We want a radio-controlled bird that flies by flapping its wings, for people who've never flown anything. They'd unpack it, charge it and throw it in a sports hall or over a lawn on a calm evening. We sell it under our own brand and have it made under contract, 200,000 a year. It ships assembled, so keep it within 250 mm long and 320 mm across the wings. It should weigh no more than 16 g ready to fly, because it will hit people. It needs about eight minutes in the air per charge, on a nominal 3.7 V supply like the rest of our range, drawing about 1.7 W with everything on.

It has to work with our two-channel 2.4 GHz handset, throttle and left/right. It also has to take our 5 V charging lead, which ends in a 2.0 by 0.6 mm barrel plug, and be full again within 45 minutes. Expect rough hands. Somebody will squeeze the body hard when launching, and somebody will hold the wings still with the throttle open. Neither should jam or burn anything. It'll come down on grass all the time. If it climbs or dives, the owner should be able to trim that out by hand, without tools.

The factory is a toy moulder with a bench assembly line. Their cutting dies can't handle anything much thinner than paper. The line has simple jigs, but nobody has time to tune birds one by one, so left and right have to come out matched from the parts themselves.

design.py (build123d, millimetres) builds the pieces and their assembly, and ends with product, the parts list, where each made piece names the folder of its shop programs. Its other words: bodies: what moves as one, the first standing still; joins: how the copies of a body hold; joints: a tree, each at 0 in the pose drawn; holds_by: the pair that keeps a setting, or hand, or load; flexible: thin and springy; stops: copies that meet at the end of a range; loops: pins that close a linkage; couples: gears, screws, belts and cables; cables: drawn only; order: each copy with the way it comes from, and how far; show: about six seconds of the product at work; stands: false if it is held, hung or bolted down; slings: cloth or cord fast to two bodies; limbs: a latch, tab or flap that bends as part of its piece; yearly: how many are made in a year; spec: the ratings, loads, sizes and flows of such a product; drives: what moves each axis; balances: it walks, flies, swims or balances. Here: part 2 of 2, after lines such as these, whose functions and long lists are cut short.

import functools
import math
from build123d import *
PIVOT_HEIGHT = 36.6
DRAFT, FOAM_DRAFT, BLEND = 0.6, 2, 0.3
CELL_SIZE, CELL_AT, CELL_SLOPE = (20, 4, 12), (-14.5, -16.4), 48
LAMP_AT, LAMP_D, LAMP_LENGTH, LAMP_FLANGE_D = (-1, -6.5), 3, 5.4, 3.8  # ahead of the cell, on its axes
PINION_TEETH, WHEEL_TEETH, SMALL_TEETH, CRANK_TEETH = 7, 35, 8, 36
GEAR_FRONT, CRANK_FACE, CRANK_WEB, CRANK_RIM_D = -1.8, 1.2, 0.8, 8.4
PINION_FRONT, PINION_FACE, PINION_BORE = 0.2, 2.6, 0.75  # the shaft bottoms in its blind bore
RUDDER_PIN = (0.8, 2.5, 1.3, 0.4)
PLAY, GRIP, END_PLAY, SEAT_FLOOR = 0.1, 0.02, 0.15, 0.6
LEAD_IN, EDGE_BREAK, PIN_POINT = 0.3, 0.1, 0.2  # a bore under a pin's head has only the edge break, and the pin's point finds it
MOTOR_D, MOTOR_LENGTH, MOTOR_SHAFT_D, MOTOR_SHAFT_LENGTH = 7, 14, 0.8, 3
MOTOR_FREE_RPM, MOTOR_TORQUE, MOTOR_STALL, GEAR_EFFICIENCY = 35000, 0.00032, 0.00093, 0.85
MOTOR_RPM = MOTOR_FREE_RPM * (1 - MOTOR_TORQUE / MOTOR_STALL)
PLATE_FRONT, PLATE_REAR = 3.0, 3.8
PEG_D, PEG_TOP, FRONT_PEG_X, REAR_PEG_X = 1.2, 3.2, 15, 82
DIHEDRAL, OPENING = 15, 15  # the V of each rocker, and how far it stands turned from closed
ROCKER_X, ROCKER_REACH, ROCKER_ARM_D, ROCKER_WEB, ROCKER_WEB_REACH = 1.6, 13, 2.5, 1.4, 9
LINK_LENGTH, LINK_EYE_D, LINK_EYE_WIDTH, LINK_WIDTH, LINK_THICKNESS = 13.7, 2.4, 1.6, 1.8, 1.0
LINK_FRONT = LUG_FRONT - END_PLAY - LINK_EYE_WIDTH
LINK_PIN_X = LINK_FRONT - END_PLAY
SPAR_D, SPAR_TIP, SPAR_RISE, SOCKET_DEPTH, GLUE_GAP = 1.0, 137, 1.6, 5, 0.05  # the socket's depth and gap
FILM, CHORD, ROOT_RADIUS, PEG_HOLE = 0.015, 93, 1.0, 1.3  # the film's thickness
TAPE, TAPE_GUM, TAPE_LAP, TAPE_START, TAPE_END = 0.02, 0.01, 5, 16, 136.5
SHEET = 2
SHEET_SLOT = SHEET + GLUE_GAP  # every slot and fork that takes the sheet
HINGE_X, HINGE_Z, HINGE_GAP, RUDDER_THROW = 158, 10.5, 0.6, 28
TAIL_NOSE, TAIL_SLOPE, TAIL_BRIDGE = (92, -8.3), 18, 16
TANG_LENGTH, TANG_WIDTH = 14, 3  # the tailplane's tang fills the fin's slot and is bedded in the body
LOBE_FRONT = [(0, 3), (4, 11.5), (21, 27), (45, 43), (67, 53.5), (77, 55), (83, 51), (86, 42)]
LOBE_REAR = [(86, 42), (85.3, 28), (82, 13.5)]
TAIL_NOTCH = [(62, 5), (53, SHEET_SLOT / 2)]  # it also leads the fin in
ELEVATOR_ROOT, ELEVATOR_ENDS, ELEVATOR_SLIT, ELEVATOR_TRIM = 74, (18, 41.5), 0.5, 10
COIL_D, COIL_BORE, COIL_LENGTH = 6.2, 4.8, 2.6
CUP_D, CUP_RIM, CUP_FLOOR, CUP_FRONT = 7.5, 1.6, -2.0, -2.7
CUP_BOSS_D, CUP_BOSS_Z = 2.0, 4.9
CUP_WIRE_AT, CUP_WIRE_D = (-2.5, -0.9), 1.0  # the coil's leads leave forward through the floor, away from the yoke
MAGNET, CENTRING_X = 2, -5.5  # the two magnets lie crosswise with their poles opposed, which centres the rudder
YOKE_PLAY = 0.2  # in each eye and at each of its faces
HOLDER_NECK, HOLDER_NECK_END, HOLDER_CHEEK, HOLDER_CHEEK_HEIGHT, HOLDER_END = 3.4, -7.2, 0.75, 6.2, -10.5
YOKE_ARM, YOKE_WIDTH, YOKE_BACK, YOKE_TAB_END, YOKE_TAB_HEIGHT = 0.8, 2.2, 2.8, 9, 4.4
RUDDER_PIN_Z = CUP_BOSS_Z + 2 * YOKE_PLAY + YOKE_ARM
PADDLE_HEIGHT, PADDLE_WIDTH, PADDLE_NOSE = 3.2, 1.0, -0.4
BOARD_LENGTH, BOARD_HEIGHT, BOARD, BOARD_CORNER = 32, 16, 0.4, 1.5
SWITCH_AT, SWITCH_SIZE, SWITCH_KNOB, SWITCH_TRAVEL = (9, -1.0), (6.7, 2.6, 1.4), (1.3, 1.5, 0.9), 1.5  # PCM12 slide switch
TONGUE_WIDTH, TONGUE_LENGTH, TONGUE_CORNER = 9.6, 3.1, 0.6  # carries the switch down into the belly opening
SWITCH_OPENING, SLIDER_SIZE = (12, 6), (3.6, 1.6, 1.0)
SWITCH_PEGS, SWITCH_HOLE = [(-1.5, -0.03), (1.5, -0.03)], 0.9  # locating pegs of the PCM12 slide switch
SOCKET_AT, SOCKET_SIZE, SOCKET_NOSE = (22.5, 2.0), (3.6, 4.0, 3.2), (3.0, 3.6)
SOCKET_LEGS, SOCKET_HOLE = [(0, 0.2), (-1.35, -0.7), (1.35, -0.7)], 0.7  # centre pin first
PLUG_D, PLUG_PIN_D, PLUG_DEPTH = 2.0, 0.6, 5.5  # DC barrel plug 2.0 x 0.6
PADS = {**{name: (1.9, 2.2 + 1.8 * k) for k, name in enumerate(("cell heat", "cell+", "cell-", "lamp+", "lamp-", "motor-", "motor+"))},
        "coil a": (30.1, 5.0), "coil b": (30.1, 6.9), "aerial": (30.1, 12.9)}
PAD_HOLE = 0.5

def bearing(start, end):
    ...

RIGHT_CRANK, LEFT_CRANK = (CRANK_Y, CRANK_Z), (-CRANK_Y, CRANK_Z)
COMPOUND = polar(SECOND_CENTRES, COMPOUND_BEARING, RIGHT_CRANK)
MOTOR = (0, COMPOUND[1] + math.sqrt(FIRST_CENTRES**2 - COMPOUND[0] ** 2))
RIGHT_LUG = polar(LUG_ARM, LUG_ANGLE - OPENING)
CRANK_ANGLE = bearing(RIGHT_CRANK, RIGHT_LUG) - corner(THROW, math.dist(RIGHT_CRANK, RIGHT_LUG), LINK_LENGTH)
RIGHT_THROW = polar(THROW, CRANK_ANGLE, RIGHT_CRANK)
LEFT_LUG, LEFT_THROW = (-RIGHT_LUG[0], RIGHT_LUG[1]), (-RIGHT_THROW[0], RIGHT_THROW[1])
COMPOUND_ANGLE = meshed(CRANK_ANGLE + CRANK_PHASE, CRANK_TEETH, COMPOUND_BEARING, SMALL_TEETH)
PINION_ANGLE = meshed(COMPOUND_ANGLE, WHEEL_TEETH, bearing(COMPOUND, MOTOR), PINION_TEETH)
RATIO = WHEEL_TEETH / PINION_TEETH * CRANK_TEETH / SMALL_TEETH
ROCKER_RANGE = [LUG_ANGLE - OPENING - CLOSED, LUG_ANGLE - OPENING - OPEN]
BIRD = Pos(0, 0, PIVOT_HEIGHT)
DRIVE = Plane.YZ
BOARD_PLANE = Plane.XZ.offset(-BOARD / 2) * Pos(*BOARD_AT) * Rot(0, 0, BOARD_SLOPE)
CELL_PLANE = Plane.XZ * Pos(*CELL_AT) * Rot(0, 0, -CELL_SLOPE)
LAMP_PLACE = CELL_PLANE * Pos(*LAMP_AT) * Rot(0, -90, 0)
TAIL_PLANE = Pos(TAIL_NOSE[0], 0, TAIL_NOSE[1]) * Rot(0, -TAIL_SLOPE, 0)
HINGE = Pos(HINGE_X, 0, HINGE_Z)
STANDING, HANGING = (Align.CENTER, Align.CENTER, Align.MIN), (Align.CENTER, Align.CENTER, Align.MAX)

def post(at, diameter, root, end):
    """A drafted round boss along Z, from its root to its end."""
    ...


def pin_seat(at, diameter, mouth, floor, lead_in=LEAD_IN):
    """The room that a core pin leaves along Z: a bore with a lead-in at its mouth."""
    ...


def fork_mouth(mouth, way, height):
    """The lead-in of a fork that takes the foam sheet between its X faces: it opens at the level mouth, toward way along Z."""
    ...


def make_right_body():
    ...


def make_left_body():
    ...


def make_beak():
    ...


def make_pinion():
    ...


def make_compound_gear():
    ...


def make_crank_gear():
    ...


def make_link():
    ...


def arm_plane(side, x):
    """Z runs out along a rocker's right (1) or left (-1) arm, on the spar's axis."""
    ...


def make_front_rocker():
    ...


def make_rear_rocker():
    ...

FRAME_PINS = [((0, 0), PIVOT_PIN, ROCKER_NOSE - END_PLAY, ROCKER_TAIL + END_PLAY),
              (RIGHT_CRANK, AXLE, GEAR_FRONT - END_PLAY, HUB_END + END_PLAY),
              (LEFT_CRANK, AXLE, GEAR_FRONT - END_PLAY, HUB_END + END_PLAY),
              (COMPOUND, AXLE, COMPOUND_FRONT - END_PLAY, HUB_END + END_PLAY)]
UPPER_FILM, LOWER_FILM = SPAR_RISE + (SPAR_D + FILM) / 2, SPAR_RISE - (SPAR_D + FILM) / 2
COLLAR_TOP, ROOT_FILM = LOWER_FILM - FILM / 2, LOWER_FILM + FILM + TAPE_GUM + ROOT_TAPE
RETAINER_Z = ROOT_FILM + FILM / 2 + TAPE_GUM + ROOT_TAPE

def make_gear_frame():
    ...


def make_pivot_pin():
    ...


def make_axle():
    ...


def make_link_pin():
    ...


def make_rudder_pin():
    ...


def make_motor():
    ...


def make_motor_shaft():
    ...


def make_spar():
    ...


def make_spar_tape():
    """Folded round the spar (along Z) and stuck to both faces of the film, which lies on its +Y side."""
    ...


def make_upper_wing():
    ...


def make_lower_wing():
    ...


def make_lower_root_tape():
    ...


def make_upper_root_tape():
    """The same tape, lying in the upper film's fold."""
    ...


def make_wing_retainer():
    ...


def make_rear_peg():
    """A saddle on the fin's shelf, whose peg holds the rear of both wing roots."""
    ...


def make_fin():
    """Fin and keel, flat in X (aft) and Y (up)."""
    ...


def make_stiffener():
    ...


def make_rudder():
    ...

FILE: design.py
@functools.cache
def tailplane_outline():
    """Two lobes on a bridge with a tang at its nose, a slot for the fin, and a slit at each end of each elevator."""
    with BuildSketch(mode=Mode.PRIVATE) as outline:
        with BuildLine():
            Spline(*LOBE_FRONT)
            ThreePointArc(*LOBE_REAR)
            Polyline(LOBE_REAR[-1], *TAIL_NOTCH, (TAIL_BRIDGE, SHEET_SLOT / 2), (TAIL_BRIDGE, 0), (-TANG_LENGTH, 0), (-TANG_LENGTH, TANG_WIDTH / 2), (0, TANG_WIDTH / 2), LOBE_FRONT[0])
        make_face()
        fillet(outline.vertices().sort_by_distance(LOBE_REAR[-1])[0], 2)
        with Locations(*[(ELEVATOR_ROOT - 1, out) for out in ELEVATOR_ENDS]):
            Rectangle(20, ELEVATOR_SLIT, align=(Align.MIN, Align.CENTER), mode=Mode.SUBTRACT)
        mirror(about=Plane.XZ)
    return outline.sketch


def make_tailplane():
    with BuildPart() as tail:
        extrude(tailplane_outline(), amount=SHEET / 2, both=True)
    return tail.part


def make_coil_holder():
    """Its Z points aft along the coil, its Y up the hinge."""
    with BuildPart() as holder:
        for end in (CUP_FRONT, CUP_RIM):
            add(post((0, 0), CUP_D, 0, end))
        Cylinder(CUP_BOSS_D / 2, 2 * CUP_BOSS_Z, rotation=(90, 0, 0))
        # Two cheeks that grip the fin, and between them the neck for the centring magnet
        with BuildSketch(Plane.XY.offset(CUP_FRONT)):
            Rectangle(HOLDER_NECK, HOLDER_NECK)
        extrude(amount=HOLDER_NECK_END - CUP_FRONT, taper=DRAFT)
        with BuildSketch(Plane.XY.offset(CUP_FRONT)), GridLocations(SHEET + HOLDER_CHEEK, 0, 2, 1):
            Rectangle(HOLDER_CHEEK, HOLDER_CHEEK_HEIGHT)
        extrude(amount=HOLDER_END - CUP_FRONT, taper=DRAFT)
        add(fork_mouth(HOLDER_END, -1, HOLDER_CHEEK_HEIGHT), mode=Mode.SUBTRACT)
        add(holder_room(), mode=Mode.SUBTRACT)
        for way in (1, -1):
            add(Rot(-90 * way, 0, 0) * pin_seat((0, 0), RUDDER_PIN[0] - GRIP, CUP_BOSS_Z, RUDDER_PIN_Z - RUDDER_PIN[1], EDGE_BREAK), mode=Mode.SUBTRACT)
    return holder.part


def holder_room():
    with BuildPart(mode=Mode.PRIVATE) as room:
        add(pin_seat((0, 0), COIL_D + GLUE_GAP, CUP_RIM, -COIL_LENGTH / 2))
        add(post((0, 0), COIL_BORE, -COIL_LENGTH / 2, CUP_FLOOR))
        add(post(CUP_WIRE_AT, CUP_WIRE_D, -COIL_LENGTH / 2, CUP_FRONT))
        with BuildSketch(Plane.XY.offset(CUP_FLOOR)):
            Rectangle(MAGNET + 0.12, MAGNET + 0.12)
        extrude(amount=CENTRING_X - MAGNET / 2 - CUP_FLOOR, taper=DRAFT)
    return room.part


def make_yoke():
    """On the same axes as the holder. Its shoulders meet the holder's rim at full throw."""
    arm_z, throw = CUP_BOSS_Z + YOKE_PLAY, math.radians(RUDDER_THROW)
    shoulder = (YOKE_BACK * math.cos(throw) - CUP_RIM) / math.sin(throw)
    with BuildPart() as yoke:
        with BuildSketch(Plane.XZ.offset(arm_z)):
            Circle(YOKE_WIDTH / 2)
            Rectangle(YOKE_WIDTH, YOKE_BACK, align=(Align.CENTER, Align.MIN))
        extrude(amount=YOKE_ARM)
        add(Rot(90, 0, 0) * pin_seat((0, 0), RUDDER_PIN[0] + YOKE_PLAY, arm_z + YOKE_ARM, arm_z, EDGE_BREAK), mode=Mode.SUBTRACT)
        mirror(about=Plane.XZ)
        with BuildSketch(Plane.XY.offset(YOKE_BACK)):
            Rectangle(YOKE_WIDTH, 2 * (arm_z + YOKE_ARM))
            Rectangle(2 * shoulder, YOKE_TAB_HEIGHT)
        extrude(amount=YOKE_ARM)
        # Two tabs that grip the rudder
        with BuildSketch(Plane.XY.offset(YOKE_BACK + YOKE_ARM)), GridLocations(SHEET_SLOT + YOKE_ARM, 0, 2, 1):
            Rectangle(YOKE_ARM, YOKE_TAB_HEIGHT - 0.2)
        extrude(amount=YOKE_TAB_END - YOKE_BACK - YOKE_ARM, taper=DRAFT)
        add(fork_mouth(YOKE_TAB_END, 1, YOKE_TAB_HEIGHT), mode=Mode.SUBTRACT)
        # The paddle that holds the magnet in the coil
        with BuildSketch(Plane.YZ):
            with Locations((0, PADDLE_NOSE)):
                Rectangle(PADDLE_HEIGHT, YOKE_BACK - PADDLE_NOSE, align=(Align.CENTER, Align.MIN))
            Circle((MAGNET + GLUE_GAP) / 2, mode=Mode.SUBTRACT)
            Rectangle(MAGNET + GLUE_GAP, MAGNET, align=(Align.CENTER, Align.MAX), mode=Mode.SUBTRACT)
        extrude(amount=PADDLE_WIDTH / 2, both=True)
    return yoke.part


def make_coil():
    with BuildPart() as coil:
        Cylinder(COIL_D / 2, COIL_LENGTH)
        Cylinder(COIL_BORE / 2, COIL_LENGTH, mode=Mode.SUBTRACT)
    return coil.part


def make_magnet():
    with BuildPart() as magnet:
        Cylinder(MAGNET / 2, MAGNET, align=STANDING)
        chamfer(magnet.edges().filter_by(GeomType.CIRCLE), 0.15)
    return magnet.part


# ======== Electrics

def make_board():
    with BuildPart() as board:
        with BuildSketch() as outline:
            RectangleRounded(BOARD_LENGTH, BOARD_HEIGHT, BOARD_CORNER, align=(Align.MIN, Align.MIN))
            with Locations((SWITCH_AT[0], 0)):
                Rectangle(TONGUE_WIDTH, TONGUE_LENGTH, align=(Align.CENTER, Align.MAX))
            fillet([v for v in outline.vertices() if v.Y < 0.01 and abs(v.X - SWITCH_AT[0]) < TONGUE_WIDTH / 2 + 0.01], TONGUE_CORNER)
            with Locations(*PADS.values()):
                Circle(PAD_HOLE / 2, mode=Mode.SUBTRACT)
            for part, legs, hole in ((SWITCH_AT, SWITCH_PEGS, SWITCH_HOLE), (SOCKET_AT, SOCKET_LEGS, SOCKET_HOLE)):
                with Locations(part), Locations(*legs):
                    Circle(hole / 2, mode=Mode.SUBTRACT)
        extrude(amount=BOARD)
    return board.part


def make_switch():
    with BuildPart() as case:
        Box(*SWITCH_SIZE, align=STANDING)
        with Locations(*SWITCH_PEGS):
            Cylinder(SWITCH_HOLE / 2 - 0.05, BOARD - 0.1, align=HANGING)
        with Locations((0, 0, SWITCH_SIZE[2] / 2)):
            Box(SLIDER_SIZE[0] + SWITCH_TRAVEL, SLIDER_SIZE[1] + 0.1, SLIDER_SIZE[2] + 0.1, mode=Mode.SUBTRACT)
            Box(SWITCH_KNOB[0] + SWITCH_TRAVEL + 0.2, SWITCH_SIZE[1], SWITCH_KNOB[2] + 0.1, align=(Align.CENTER, Align.MAX, Align.CENTER), mode=Mode.SUBTRACT)
    return case.part


def make_switch_knob():
    with BuildPart() as knob, Locations((0, 0, SWITCH_SIZE[2] / 2)):
        Box(*SLIDER_SIZE)
        Box(SWITCH_KNOB[0], SWITCH_KNOB[1] + SWITCH_SIZE[1] / 2, SWITCH_KNOB[2], align=(Align.CENTER, Align.MAX, Align.CENTER))
    return knob.part


def make_socket():
    """Takes a DC barrel plug 2.0 x 0.6."""
    mouth = Plane(origin=(0, -SOCKET_SIZE[1] / 2 - SOCKET_NOSE[1], SOCKET_SIZE[2] / 2), z_dir=(0, 1, 0))
    with BuildPart() as socket:
        Box(*SOCKET_SIZE, align=STANDING)
        with Locations(*SOCKET_LEGS):
            Cylinder(SOCKET_HOLE / 2 - 0.1, BOARD, align=HANGING)
        with Locations(mouth):
            Cylinder(SOCKET_NOSE[0] / 2, SOCKET_NOSE[1], align=STANDING)
            Cylinder(PLUG_D / 2 + 0.05, PLUG_DEPTH, align=STANDING, mode=Mode.SUBTRACT)
        with Locations(mouth.offset(1)):
            Cylinder(PLUG_PIN_D / 2, PLUG_DEPTH, align=STANDING)
    return socket.part


def make_cell():
    with BuildPart() as cell:
        Box(*CELL_SIZE)
        fillet(cell.edges().filter_by(Axis.X), 1.2)
    return cell.part


def make_lamp():
    with BuildPart() as lamp:
        Cylinder(LAMP_FLANGE_D / 2, 1, align=STANDING)
        Cylinder(LAMP_D / 2, 3.66, align=STANDING)
        with Locations((0, 0, 3.66)):
            Sphere(LAMP_D / 2)
        with Locations((-1.25, 0, -2), (1.25, 0, -2)):
            Box(0.5, 0.5, 4)
    return lamp.part


# ======== Assembly

def on_drive(at, x=0.0, turn=0.0):
    return BIRD * DRIVE.location * Pos(*at, x) * Rot(0, 0, turn)


def on_arm(side, x):
    """The place of the spar in a rocker's right (1) or left (-1) arm: Z out along it, X aft."""
    return on_drive((0, 0), 0, -math.copysign(OPENING, x)) * arm_plane(side, x).location


def along_spar(side, x, upper):
    """The place of a spar's tape, with the film over an upper spar and under a lower one."""
    spar = on_arm(side, x)
    return spar if (Plane(spar).y_dir.Z > 0) == upper else spar * Pos(0, 0, TAPE_START + TAPE_END) * Rot(180, 0, 0)


SPARS = [(1, -ROCKER_X, True), (-1, -ROCKER_X, False), (-1, ROCKER_X, True), (1, ROCKER_X, False)]  # side, rocker, upper
ACTUATOR = BIRD * HINGE * DRIVE.location
ON_BOARD = BIRD * BOARD_PLANE

if __name__ == "__main__":
    crank_gear, link, axle, link_pin, rudder_pin = make_crank_gear(), make_link(), make_axle(), make_link_pin(), make_rudder_pin()
    spar, spar_tape, retainer, magnet = make_spar(), make_spar_tape(), make_wing_retainer(), make_magnet()
    link_x = LINK_FRONT + LINK_EYE_WIDTH / 2
    assembly = Compound(children=[
        BIRD * make_right_body(),  # Right body-1
        BIRD * make_left_body(),  # Left body-1
        BIRD * make_beak(),  # Beak-1
        on_drive((0, 0)) * make_gear_frame(),  # Gear frame-1
        on_drive(MOTOR, PLATE_REAR) * make_motor(),  # Motor-1
        on_drive(MOTOR, PLATE_REAR) * make_motor_shaft(),  # Motor shaft-1
        on_drive(MOTOR, PINION_FRONT, PINION_ANGLE) * make_pinion(),  # Pinion-1
        on_drive(COMPOUND, 0, COMPOUND_ANGLE) * make_compound_gear(),  # Compound gear-1
        on_drive(RIGHT_CRANK, 0, CRANK_ANGLE) * crank_gear,  # Crank gear-1
        on_drive(LEFT_CRANK, 0, 180 - CRANK_ANGLE) * crank_gear,  # Crank gear-2
        *[on_drive(at, head) * axle for at, _, head, _ in FRAME_PINS[1:]],  # Axle
        on_drive((0, 0), FRAME_PINS[0][2]) * make_pivot_pin(),  # Pivot pin-1
        on_drive((0, 0), 0, OPENING) * make_front_rocker(),  # Front rocker-1
        on_drive((0, 0), 0, -OPENING) * make_rear_rocker(),  # Rear rocker-1
        on_drive(RIGHT_THROW, link_x, bearing(RIGHT_THROW, RIGHT_LUG)) * link,  # Link-1
        on_drive(LEFT_THROW, link_x, bearing(LEFT_THROW, LEFT_LUG)) * link,  # Link-2
        *[on_drive(at, LINK_PIN_X) * link_pin for at in (RIGHT_THROW, LEFT_THROW, RIGHT_LUG, LEFT_LUG)],  # Link pin
        *[on_arm(side, x) * spar for side, x, _ in SPARS],  # Spar
        *[along_spar(*which) * spar_tape for which in SPARS],  # Spar tape
        BIRD * make_upper_wing(),  # Upper wing-1
        BIRD * make_lower_wing(),  # Lower wing-1
        BIRD * Pos(0, 0, LOWER_FILM + FILM / 2 + TAPE_GUM) * make_lower_root_tape(),  # Lower root tape-1
        BIRD * Pos(0, 0, ROOT_FILM + FILM / 2 + TAPE_GUM) * make_upper_root_tape(),  # Upper root tape-1
        *[BIRD * Pos(x, 0, RETAINER_Z) * retainer for x in (FRONT_PEG_X, REAR_PEG_X)],  # Wing retainer
        BIRD * Pos(REAR_PEG_X, 0, 0) * make_rear_peg(),  # Rear peg-1
        BIRD * Plane.XZ.location * make_fin(),  # Fin-1
        BIRD * TAIL_PLANE * make_tailplane(),  # Tailplane-1
        BIRD * TAIL_PLANE * Pos(-TANG_LENGTH, 0, -SHEET_SLOT / 2) * make_stiffener(),  # Tail stiffener-1
        BIRD * Plane.XZ.location * make_rudder(),  # Rudder-1
        ACTUATOR * make_coil_holder(),  # Coil holder-1
        ACTUATOR * make_coil(),  # Coil-1
        ACTUATOR * make_yoke(),  # Yoke-1
        *[BIRD * HINGE * Pos(x, MAGNET / 2, 0) * Rot(90, 0, 0) * magnet for x in (0, CENTRING_X)],  # Magnet
        *[BIRD * HINGE * Rot(turn, 0, 0) * Pos(0, 0, -RUDDER_PIN_Z) * rudder_pin for turn in (180, 0)],  # Rudder pin
        ON_BOARD * make_board(),  # Board-1
        ON_BOARD * Pos(*SWITCH_AT, BOARD) * make_switch(),  # Switch-1
        ON_BOARD * Pos(SWITCH_AT[0] - SWITCH_TRAVEL / 2, SWITCH_AT[1], BOARD) * make_switch_knob(),  # Switch knob-1
        ON_BOARD * Pos(*SOCKET_AT, BOARD) * make_socket(),  # Charging socket-1
        BIRD * CELL_PLANE * make_cell(),  # Cell-1
        BIRD * LAMP_PLACE * make_lamp(),  # Lamp-1
    ])


def at(x, y, z):
    return [x, y, z + PIVOT_HEIGHT]


def at_drive(place, x=0.0):
    return at(x, *place)


def at_board(x, y, z=0.0):
    return list((ON_BOARD * Pos(x, y, z)).position)


def at_cell(x, y, z=0.0):
    return list((BIRD * CELL_PLANE * Pos(x, y, z)).position)


def hinge(name, on, place, x=0.0, **more):
    return {"name": name, "type": "hinge", "on": on, "moves": name, "at": at_drive(place, x), "axis": [1, 0, 0], **more}


def lead(d, colour, *points):
    return {"d": d, "finish": f"{colour} plastic", "through": [["body", p] for p in points]}


def from_pad(name, rise=1.4):
    """A lead's start in its hole, and its first point off the board's left face."""
    return at_board(*PADS[name], BOARD), at_board(*PADS[name], BOARD + rise)


def made(folder, material, finish, **more):
    return {"folder": folder, "material": material, "finish": finish, **more}


def put(copies, way, travel):
    return {"put": [copies] if isinstance(copies, str) else copies, "from": list(way), "travel": travel}


AHEAD, AFT, LEFT, RIGHT, ABOVE, BELOW = (-1, 0, 0), (1, 0, 0), (0, -1, 0), (0, 1, 0), (0, 0, 1), (0, 0, -1)
OUT_ALONG_SPAR = [tuple(Plane(on_arm(side, x)).z_dir) for side, x, _ in SPARS]
MOTOR_NAME = f"coreless motor 0714, 3.7 V 1.7 W, {MOTOR_FREE_RPM} rpm free, 1.0 A stalled, knurled shaft"
SWITCH_NAME = "subminiature slide switch PCM12, SPDT 6 V 0.3 A"
MOTOR_REAR = PLATE_REAR + MOTOR_LENGTH
CELL_END = CELL_SIZE[0] / 2
ROOT_TAPE_NAME = "clear polyester adhesive tape 5 x 0.05"
# Forward along the belly and under the gears to the cell's lower end: (x, z)
HEAD_LEAD_WAY = [(22, -31.5), (12, -31.5), (5, -29.9), (-1, -27.6), (-4.5, -24.6)]
# Out of the body's rear end and along the left of the keel, where they are spliced to the coil's own tails
COIL_LEAD_WAY = [(65, -1.4, -20), (70, -1.3, -17.1), (74, -1.3, -15.67), (82, -1.3, -13.07), (91.3, -1.3, -10.05), (97, -1.4, -9.8), (104, -1.4, -10.6), (110.5, -1.4, -10.1), (116, -1.3, -7.5),
                 (130, -1.3, -2.5), (143, -1.3, -1.1), (147.5, -1.4, -3.2), (150, -1.5, 0), (150.5, -2.2, 5.5),
                 *[(HINGE_X + x, CUP_WIRE_AT[0], HINGE_Z + CUP_WIRE_AT[1] - drop) for x, drop in ((CUP_FRONT - 2.8, 0.6), (CUP_FRONT - 0.6, 0), (CUP_FRONT + 0.4, 0), (-COIL_LENGTH / 2, 0))]]
ELEVATOR_AXIS = TAIL_PLANE * Pos(ELEVATOR_ROOT, 0, 0)
WHITE, FOAM_WHITE = "#f4f2ec plastic", "#f1f0f6 plastic"

product = {
    "name": "EBird flapping-wing RC bird",
    "yearly": 200000,
    "pieces": {
        # Body and beak are expanded polypropylene of 30 to 45 g/L, fused by steam, and the tail is light foam sheet.
        # at 45 g/L its pieces weigh 11.2 g without leads, glue and paint, and it balances at 27 mm, a third of the mean chord
        "Right body": made("right_body", "foam", FOAM_WHITE),
        "Left body": made("left_body", "foam", FOAM_WHITE),
        "Beak": made("beak", "foam", "#d8cce4 plastic"),
        "Gear frame": made("gear_frame", "PA6", WHITE),
        "Pinion": made("pinion", "PA6", WHITE),
        "Compound gear": made("compound_gear", "PA6", WHITE),
        "Crank gear": made("crank_gear", "acetal (POM)", WHITE),
        "Link": made("link", "acetal (POM)", WHITE),
        "Front rocker": made("front_rocker", "PA6", WHITE),
        "Rear rocker": made("rear_rocker", "PA6", WHITE),
        "Pivot pin": made("pivot_pin", "stainless steel 420", "stainless steel"),
        "Axle": made("axle", "stainless steel 420", "stainless steel"),
        "Link pin": made("link_pin", "stainless steel 420", "stainless steel"),
        "Rudder pin": made("rudder_pin", "stainless steel 304", "stainless steel"),  # not magnetic
        "Upper wing": made("upper_wing", "PET", "#e62a55 plastic", flexible=True),
        "Lower wing": made("lower_wing", "PET", "clear", flexible=True),
        "Wing retainer": made("wing_retainer", "PA6", WHITE),
        "Rear peg": made("rear_peg", "PA6", WHITE),
        "Fin": made("fin", "foam", "#85868f plastic"),
        "Tailplane": made("tailplane", "foam", "#d02f68 plastic"),
        "Rudder": made("rudder", "foam", "#e6e5e8 plastic"),
        "Coil holder": made("coil_holder", "PA6", WHITE),
        "Yoke": made("yoke", "PA6", WHITE),
        "Board": made("board", "FR4", "green"),
        "Motor": {"bought": MOTOR_NAME, "material": "steel", "finish": "nickel", "grams": 2.1},
        "Motor shaft": {"bought": MOTOR_NAME, "material": "steel", "finish": "steel", "grams": 0.07},
        "Spar": {"bought": "pultruded carbon rod 1.0 x 129, one end rounded", "material": "carbon fibre", "finish": "black plastic", "grams": 0.155},
        "Spar tape": {"bought": "clear polyester adhesive tape 12 x 0.02", "material": "PET", "finish": "clear", "grams": 0.04, "flexible": True},
        "Lower root tape": {"bought": ROOT_TAPE_NAME, "material": "PET", "finish": "clear", "grams": 0.026, "flexible": True},
        "Upper root tape": {"bought": ROOT_TAPE_NAME + ", folded", "material": "PET", "finish": "clear", "grams": 0.026, "flexible": True},
        "Tail stiffener": {"bought": "pultruded carbon strip 2 x 0.5 x 50", "material": "carbon fibre", "finish": "black plastic", "grams": 0.077},
        "Coil": {"bought": "self-bonded air coil 6.2 x 4.8 x 2.6, 60 ohm 3.7 V", "material": "copper", "finish": "copper", "grams": 0.14},
        "Magnet": {"bought": "MAGNET 2x2"},
        "Switch": {"bought": SWITCH_NAME, "material": "steel", "finish": "nickel", "grams": 0.07},
        "Switch knob": {"bought": SWITCH_NAME, "material": "PA6", "finish": "black plastic", "grams": 0.02},
        "Charging socket": {"bought": "DC barrel socket 2.0 x 0.6, 5 V 0.5 A", "material": "PA6", "finish": "black plastic", "grams": 0.13},
        "Cell": {"bought": "lithium polymer cell 401220, 3.7 V 70 mAh, 15C discharge and 3C charge, with protection circuit and 10k thermistor", "material": "aluminium", "finish": "aluminium", "grams": 2.0},
        "Lamp": {"bought": "LED 3", "finish": "clear"},
    },
    "bodies": {
        "body": ["Right body-1", "Left body-1"],
        "right crank": ["Crank gear-1", "Link pin-1"],
        "left crank": ["Crank gear-2", "Link pin-2"],
        "compound": ["Compound gear-1"],
        "motor": ["Motor shaft-1", "Pinion-1"],
        "right link": ["Link-1"],
        "left link": ["Link-2"],
        "front rocker": ["Front rocker-1", "Link pin-4", "Spar-1", "Spar-2", "Spar tape-1", "Spar tape-2"],
        "rear rocker": ["Rear rocker-1", "Link pin-3", "Spar-3", "Spar-4", "Spar tape-3", "Spar tape-4"],
        "rudder": ["Rudder-1", "Yoke-1", "Magnet-1"],
        "switch": ["Switch knob-1"],
    },
    # Glue is contact adhesive on foam, epoxy between hard pieces, and the tapes' own gum. Teeth and pins are greased.
    "joins": [
        ["Left body-1", "Right body-1", "glue"],
        *[[copy, half, "glue"] for copy in ("Beak-1", "Gear frame-1", "Board-1", "Cell-1", "Lamp-1", "Fin-1", "Tailplane-1") for half in ("Right body-1", "Left body-1")],
        *[[copy, "Gear frame-1", "press"] for copy in ("Axle-1", "Axle-2", "Axle-3", "Pivot pin-1")],
        ["Motor-1", "Gear frame-1", "glue"],
        ["Pinion-1", "Motor shaft-1", "press"],
        *[[f"Link pin-{k}", copy, "press"] for k, copy in enumerate(("Crank gear-1", "Crank gear-2", "Rear rocker-1", "Front rocker-1"), 1)],
        *[[f"Spar-{k}", "Front rocker-1" if x < 0 else "Rear rocker-1", "glue"] for k, (_, x, _) in enumerate(SPARS, 1)],
        *[[f"Spar tape-{k}", copy, "glue"] for k, (_, _, upper) in enumerate(SPARS, 1) for copy in (f"Spar-{k}", "Upper wing-1" if upper else "Lower wing-1")],
        *[[f"{wing} root tape-1", f"{wing} wing-1", "glue"] for wing in ("Lower", "Upper")],
        ["Wing retainer-1", "Gear frame-1", "glue"], ["Wing retainer-2", "Rear peg-1", "glue"],
        *[[copy, "Fin-1", "glue"] for copy in ("Rear peg-1", "Tailplane-1", "Tail stiffener-1", "Coil holder-1")],
        ["Tail stiffener-1", "Tailplane-1", "glue"],
        ["Coil-1", "Coil holder-1", "glue"], ["Magnet-2", "Coil holder-1", "glue"],
        ["Rudder pin-1", "Coil holder-1", "press"], ["Rudder pin-2", "Coil holder-1", "press"],
        ["Yoke-1", "Rudder-1", "glue"], ["Magnet-1", "Yoke-1", "glue"],
        ["Switch-1", "Board-1", "solder"], ["Charging socket-1", "Board-1", "solder"],
    ],
    "joints": [
        hinge("right crank", "body", RIGHT_CRANK),
        hinge("left crank", "body", LEFT_CRANK),
        hinge("compound", "body", COMPOUND),
        hinge("motor", "body", MOTOR, PLATE_REAR),
        hinge("right link", "right crank", RIGHT_THROW, LINK_FRONT),
        hinge("left link", "left crank", LEFT_THROW, LINK_FRONT),
        hinge("front rocker", "body", (0, 0), -ROCKER_X, range=ROCKER_RANGE),
        hinge("rear rocker", "body", (0, 0), ROCKER_X, range=[-ROCKER_RANGE[1], -ROCKER_RANGE[0]]),
        {"name": "rudder", "type": "hinge", "on": "body", "moves": "rudder", "at": at(HINGE_X, 0, HINGE_Z), "axis": [0, 0, 1], "range": [-RUDDER_THROW, RUDDER_THROW]},
        {"name": "switch", "type": "slide", "on": "body", "moves": "switch", "at": at_board(*SWITCH_AT, BOARD + SWITCH_SIZE[2] / 2),
         "axis": list(Plane(ON_BOARD).x_dir), "range": [0, SWITCH_TRAVEL], "holds_by": ["Switch knob-1", "Switch-1"]},
    ],
    "loops": [
        {"between": ["right link", "rear rocker"], "at": at_drive(RIGHT_LUG, LINK_FRONT), "axis": [1, 0, 0]},
        {"between": ["left link", "front rocker"], "at": at_drive(LEFT_LUG, LINK_FRONT), "axis": [1, 0, 0]},
    ],
    "couples": [
        {"follows": "left crank", "drive": "right crank", "ratio": -1, "between": ["Crank gear-2", "Crank gear-1"]},
        {"follows": "compound", "drive": "right crank", "ratio": -CRANK_TEETH / SMALL_TEETH, "between": ["Compound gear-1", "Crank gear-1"]},
        {"follows": "motor", "drive": "compound", "ratio": -WHEEL_TEETH / PINION_TEETH, "between": ["Pinion-1", "Compound gear-1"]},
    ],
    "stops": [{"joint": "rudder", "at": way * RUDDER_THROW, "between": ["Yoke-1", "Coil holder-1"]} for way in (1, -1)],
    # The films hang like cloth from the two rockers' spars, and their roots are also clamped on the body's two pegs
    "slings": [[wing, "front rocker", "rear rocker"] for wing in ("Upper wing-1", "Lower wing-1")],
    # The elevators don't spring back: the foam creases and stays where the hand bends it
    "limbs": [{"name": f"{name} elevator", "of": "Tailplane-1", "at": at(*ELEVATOR_AXIS.position), "axis": [0, -1, 0],
               "box": [[ELEVATOR_ROOT, min(ends), -SHEET], [ELEVATOR_ROOT + 15, max(ends), 2 * SHEET]], "range": [-ELEVATOR_TRIM, ELEVATOR_TRIM]}
              for name, way in (("right", 1), ("left", -1)) for ends in [[way * out for out in ELEVATOR_ENDS]]],
    "drives": [
        {"joint": "right crank", "by": ["Motor-1", "Motor shaft-1"], "rated": round(MOTOR_TORQUE * RATIO * GEAR_EFFICIENCY, 4),
         "peak": round(MOTOR_STALL * RATIO * GEAR_EFFICIENCY, 4), "speed": round(MOTOR_RPM * 6 / RATIO, -2)},
        {"joint": "rudder", "by": ["Coil-1", "Magnet-1"], "rated": 0.00003, "peak": 0.000035, "speed": 280},
    ],
    "balances": True,
    # Rails: cell 3.7 V 70 mAh, 0.4 A in flight and 1.05 A at most, through the main transistor Q2 (4 A) to all loads.
    #        The slide switch works Q2's gate: aft is on, the way that a landing pushes the knob; forward cuts motor, coil and controller.
    #        3.0 V 25 mA from the regulator U3 for the radio U2 and the controller U1.
    #        5 V 0.18 A from the charging socket to the charger U5, which stops when the cell is full or its thermistor reads over 45 C.
    # Motor: 0.37 A rated and 1.0 A stalled, on the transistor Q1 (5.7 A) with its diode D1, by the red and blue leads.
    #        The controller reads its current at the shunt R8, and cuts it after half a second over 0.6 A.
    # Rudder coil: 62 mA either way, on the bridge U4 (1 A), by the two fine leads along the keel.
    # Head lamp: 5 mA through R3, switched by the controller, by the yellow and black leads under the gears.
    # Charge lamp D3: 2 mA, on the board above the switch; it shines out of the belly opening until the cell is full.
    # Cell: red, black and, for its thermistor, white leads under the gears; the divider R4, R5 gives the controller its voltage.
    # Aerial: a quarter wave of wire on the radio.
    # All leads are soldered through holes, since plugs would weigh too much, and are glued down along their way, clear of the gears.
    "cables": [
        *[lead(d, colour, *from_pad(pad), at(29, y - 1.2, at_board(*PADS[pad])[2] - PIVOT_HEIGHT), *(at(x, y, z) for x, z in HEAD_LEAD_WAY), *last)
          for d, colour, pad, y, last in (
              (0.4, "white", "cell heat", 0, [at_cell(CELL_END + 0.45, 1.2), at_cell(CELL_END, 0.3)]),
              (0.6, "red", "cell+", 0.6, [at_cell(CELL_END + 0.45, 1.2, -0.6), at_cell(CELL_END, 0.3, -0.6)]),
              (0.6, "black", "cell-", -0.6, [at_cell(CELL_END + 0.45, 1.2, 0.6), at_cell(CELL_END, 0.3, 0.6)]),
              *[(0.4, colour, pad, y, [at_cell(*point, -y) for point in ((CELL_END + 0.45, 1.2), (CELL_END + 0.4, -1.4), (CELL_END + 0.3, -2.35), (CELL_END - 1, -2.4), (CELL_END - 3, -2.5), (LAMP_AT[0] + 4, LAMP_AT[1]))])
                for colour, pad, y in (("yellow", "lamp+", -1.25), ("black", "lamp-", 1.25))])],
        lead(0.5, "red", *from_pad("motor+"), at(25, -2, -16), at(MOTOR_REAR, -0.8, MOTOR[1] + 1.5)),
        lead(0.5, "blue", *from_pad("motor-"), at(25, -2, -18.5), at(MOTOR_REAR, -0.8, MOTOR[1] - 1.5)),
        *[lead(0.3, "black", *from_pad(pad, 1), *(at(x, y, z + apart) for x, y, z in COIL_LEAD_WAY)) for pad, apart in (("coil a", -0.17), ("coil b", 0.17))],
        lead(0.4, "white", *from_pad("aerial"), at_board(27, 12, 3), at_board(19, 12.3, 3), at_board(14, 18, 2), at_board(6, 21.5, 1)),
    ],

    "order": [
        {"group": "drive", "steps": [
            {"group": "motor", "steps": [{"put": ["Motor-1", "Motor shaft-1"]}, put("Pinion-1", AHEAD, 5)]},
            {"put": ["Gear frame-1"]},
            put("@motor", AFT, 20),
            put("Compound gear-1", AHEAD, 12), put("Axle-3", AHEAD, 12),
            put("Crank gear-1", AHEAD, 12), put("Crank gear-2", AHEAD, 12), put(["Axle-1", "Axle-2"], AHEAD, 12),  # a jig holds the cranks mirrored
            put("Rear rocker-1", AHEAD, 15), put("Front rocker-1", AHEAD, 15), put("Pivot pin-1", AHEAD, 20),
            put(["Link-1", "Link-2"], AHEAD, 10), put([f"Link pin-{k}" for k in range(1, 5)], AHEAD, 10)]},
        {"group": "electronics", "steps": [{"put": ["Board-1"]}, put(["Switch-1", "Switch knob-1"], LEFT, 8), put("Charging socket-1", LEFT, 8)]},
        # Drive, board, lamp and cell lie in a nest as they will in the body, open on both sides. There their leads are soldered, the cell's last,
        # the coil's two leads are soldered on loose, and all is test run. The nest then sets them into the right half together.
        {"group": "works", "steps": [{"put": ["@drive"]}, put("@electronics", LEFT, 20), put("Lamp-1", LEFT, 15), put("Cell-1", LEFT, 20)]},
        {"group": "tail", "steps": [
            {"group": "actuator", "steps": [
                {"put": ["Coil holder-1"]}, put("Magnet-2", AFT, 12), put("Coil-1", AFT, 8)]},
            {"group": "rudder", "steps": [{"put": ["Yoke-1"]}, put("Magnet-1", AHEAD, 6), put("Rudder-1", AFT, 12)]},
            {"put": ["Fin-1"]}, put("Tail stiffener-1", LEFT, 5),
            put("Tailplane-1", -Plane(TAIL_PLANE).x_dir, 110), put("Rear peg-1", ABOVE, 10),
            put("@actuator", AFT, 25), put("@rudder", AFT, 25), put("Rudder pin-1", ABOVE, 4), put("Rudder pin-2", BELOW, 4)]},
        {"put": ["Right body-1"]},
        put("@works", LEFT, 30), put("@tail", LEFT, 70), put("Beak-1", LEFT, 12),
        put("Left body-1", LEFT, 30),  # the coil's leads are then spliced on the keel
        put("Lower wing-1", ABOVE, 30), put("Lower root tape-1", ABOVE, 10),
        *[step for k in (2, 4) for step in (put(f"Spar-{k}", OUT_ALONG_SPAR[k - 1], 10), put(f"Spar tape-{k}", AHEAD, 12))],
        *[put(f"Spar-{k}", OUT_ALONG_SPAR[k - 1], 10) for k in (1, 3)],
        put("Upper wing-1", ABOVE, 30),
        put(["Spar tape-1", "Spar tape-3"], AHEAD, 12),  # on a jig that leaves the fold at the root
        put("Upper root tape-1", ABOVE, 10),
        put(["Wing retainer-1", "Wing retainer-2"], ABOVE, 10),
    ],
    "show": [
        {"move": {"switch": SWITCH_TRAVEL}, "seconds": 0.3},
        {"light": True, "seconds": 0.3},
        {"move": {"right elevator": ELEVATOR_TRIM / 2, "left elevator": ELEVATOR_TRIM / 2}, "seconds": 0.6},
        {"move": {"right crank": 720}, "seconds": 1.6, "steady": True},
        {"move": {"right crank": 1440, "rudder": RUDDER_THROW}, "seconds": 1.3, "steady": True},
        {"move": {"right crank": 2520, "rudder": -RUDDER_THROW}, "seconds": 1.8, "steady": True},
        {"move": {"right crank": 2880, "rudder": 0}, "seconds": 0.9, "steady": True},
        {"move": {"switch": 0}, "seconds": 0.3},
        {"light": False, "seconds": 0.3},
    ],
    "stands": False,
    "spec": {"grams": 14, "size": [230, 270, None], "volts": 3.7, "watts": 1.7, "run_hours": 0.14,
             "work": [{"drive": "right crank", "by": "motor", "out": out, "travel": 29, "newtons": 15, "rated": 1000 * MOTOR_TORQUE * RATIO * GEAR_EFFICIENCY}
                      for out in ("front rocker", "rear rocker")],
             "loads": [{"joint": "front rocker", "newton_metres": 0.025}, {"joint": "rear rocker", "newton_metres": 0.025},
                       {"on": "Pivot pin-1", "newtons": 7, "way": list(BELOW), "at": at(LINK_FRONT + LINK_EYE_WIDTH / 2, 0, 0)},
                       {"on": "Axle-1", "newtons": 7, "way": list(BELOW), "at": at_drive(RIGHT_CRANK, GEAR_FRONT)}]},
}
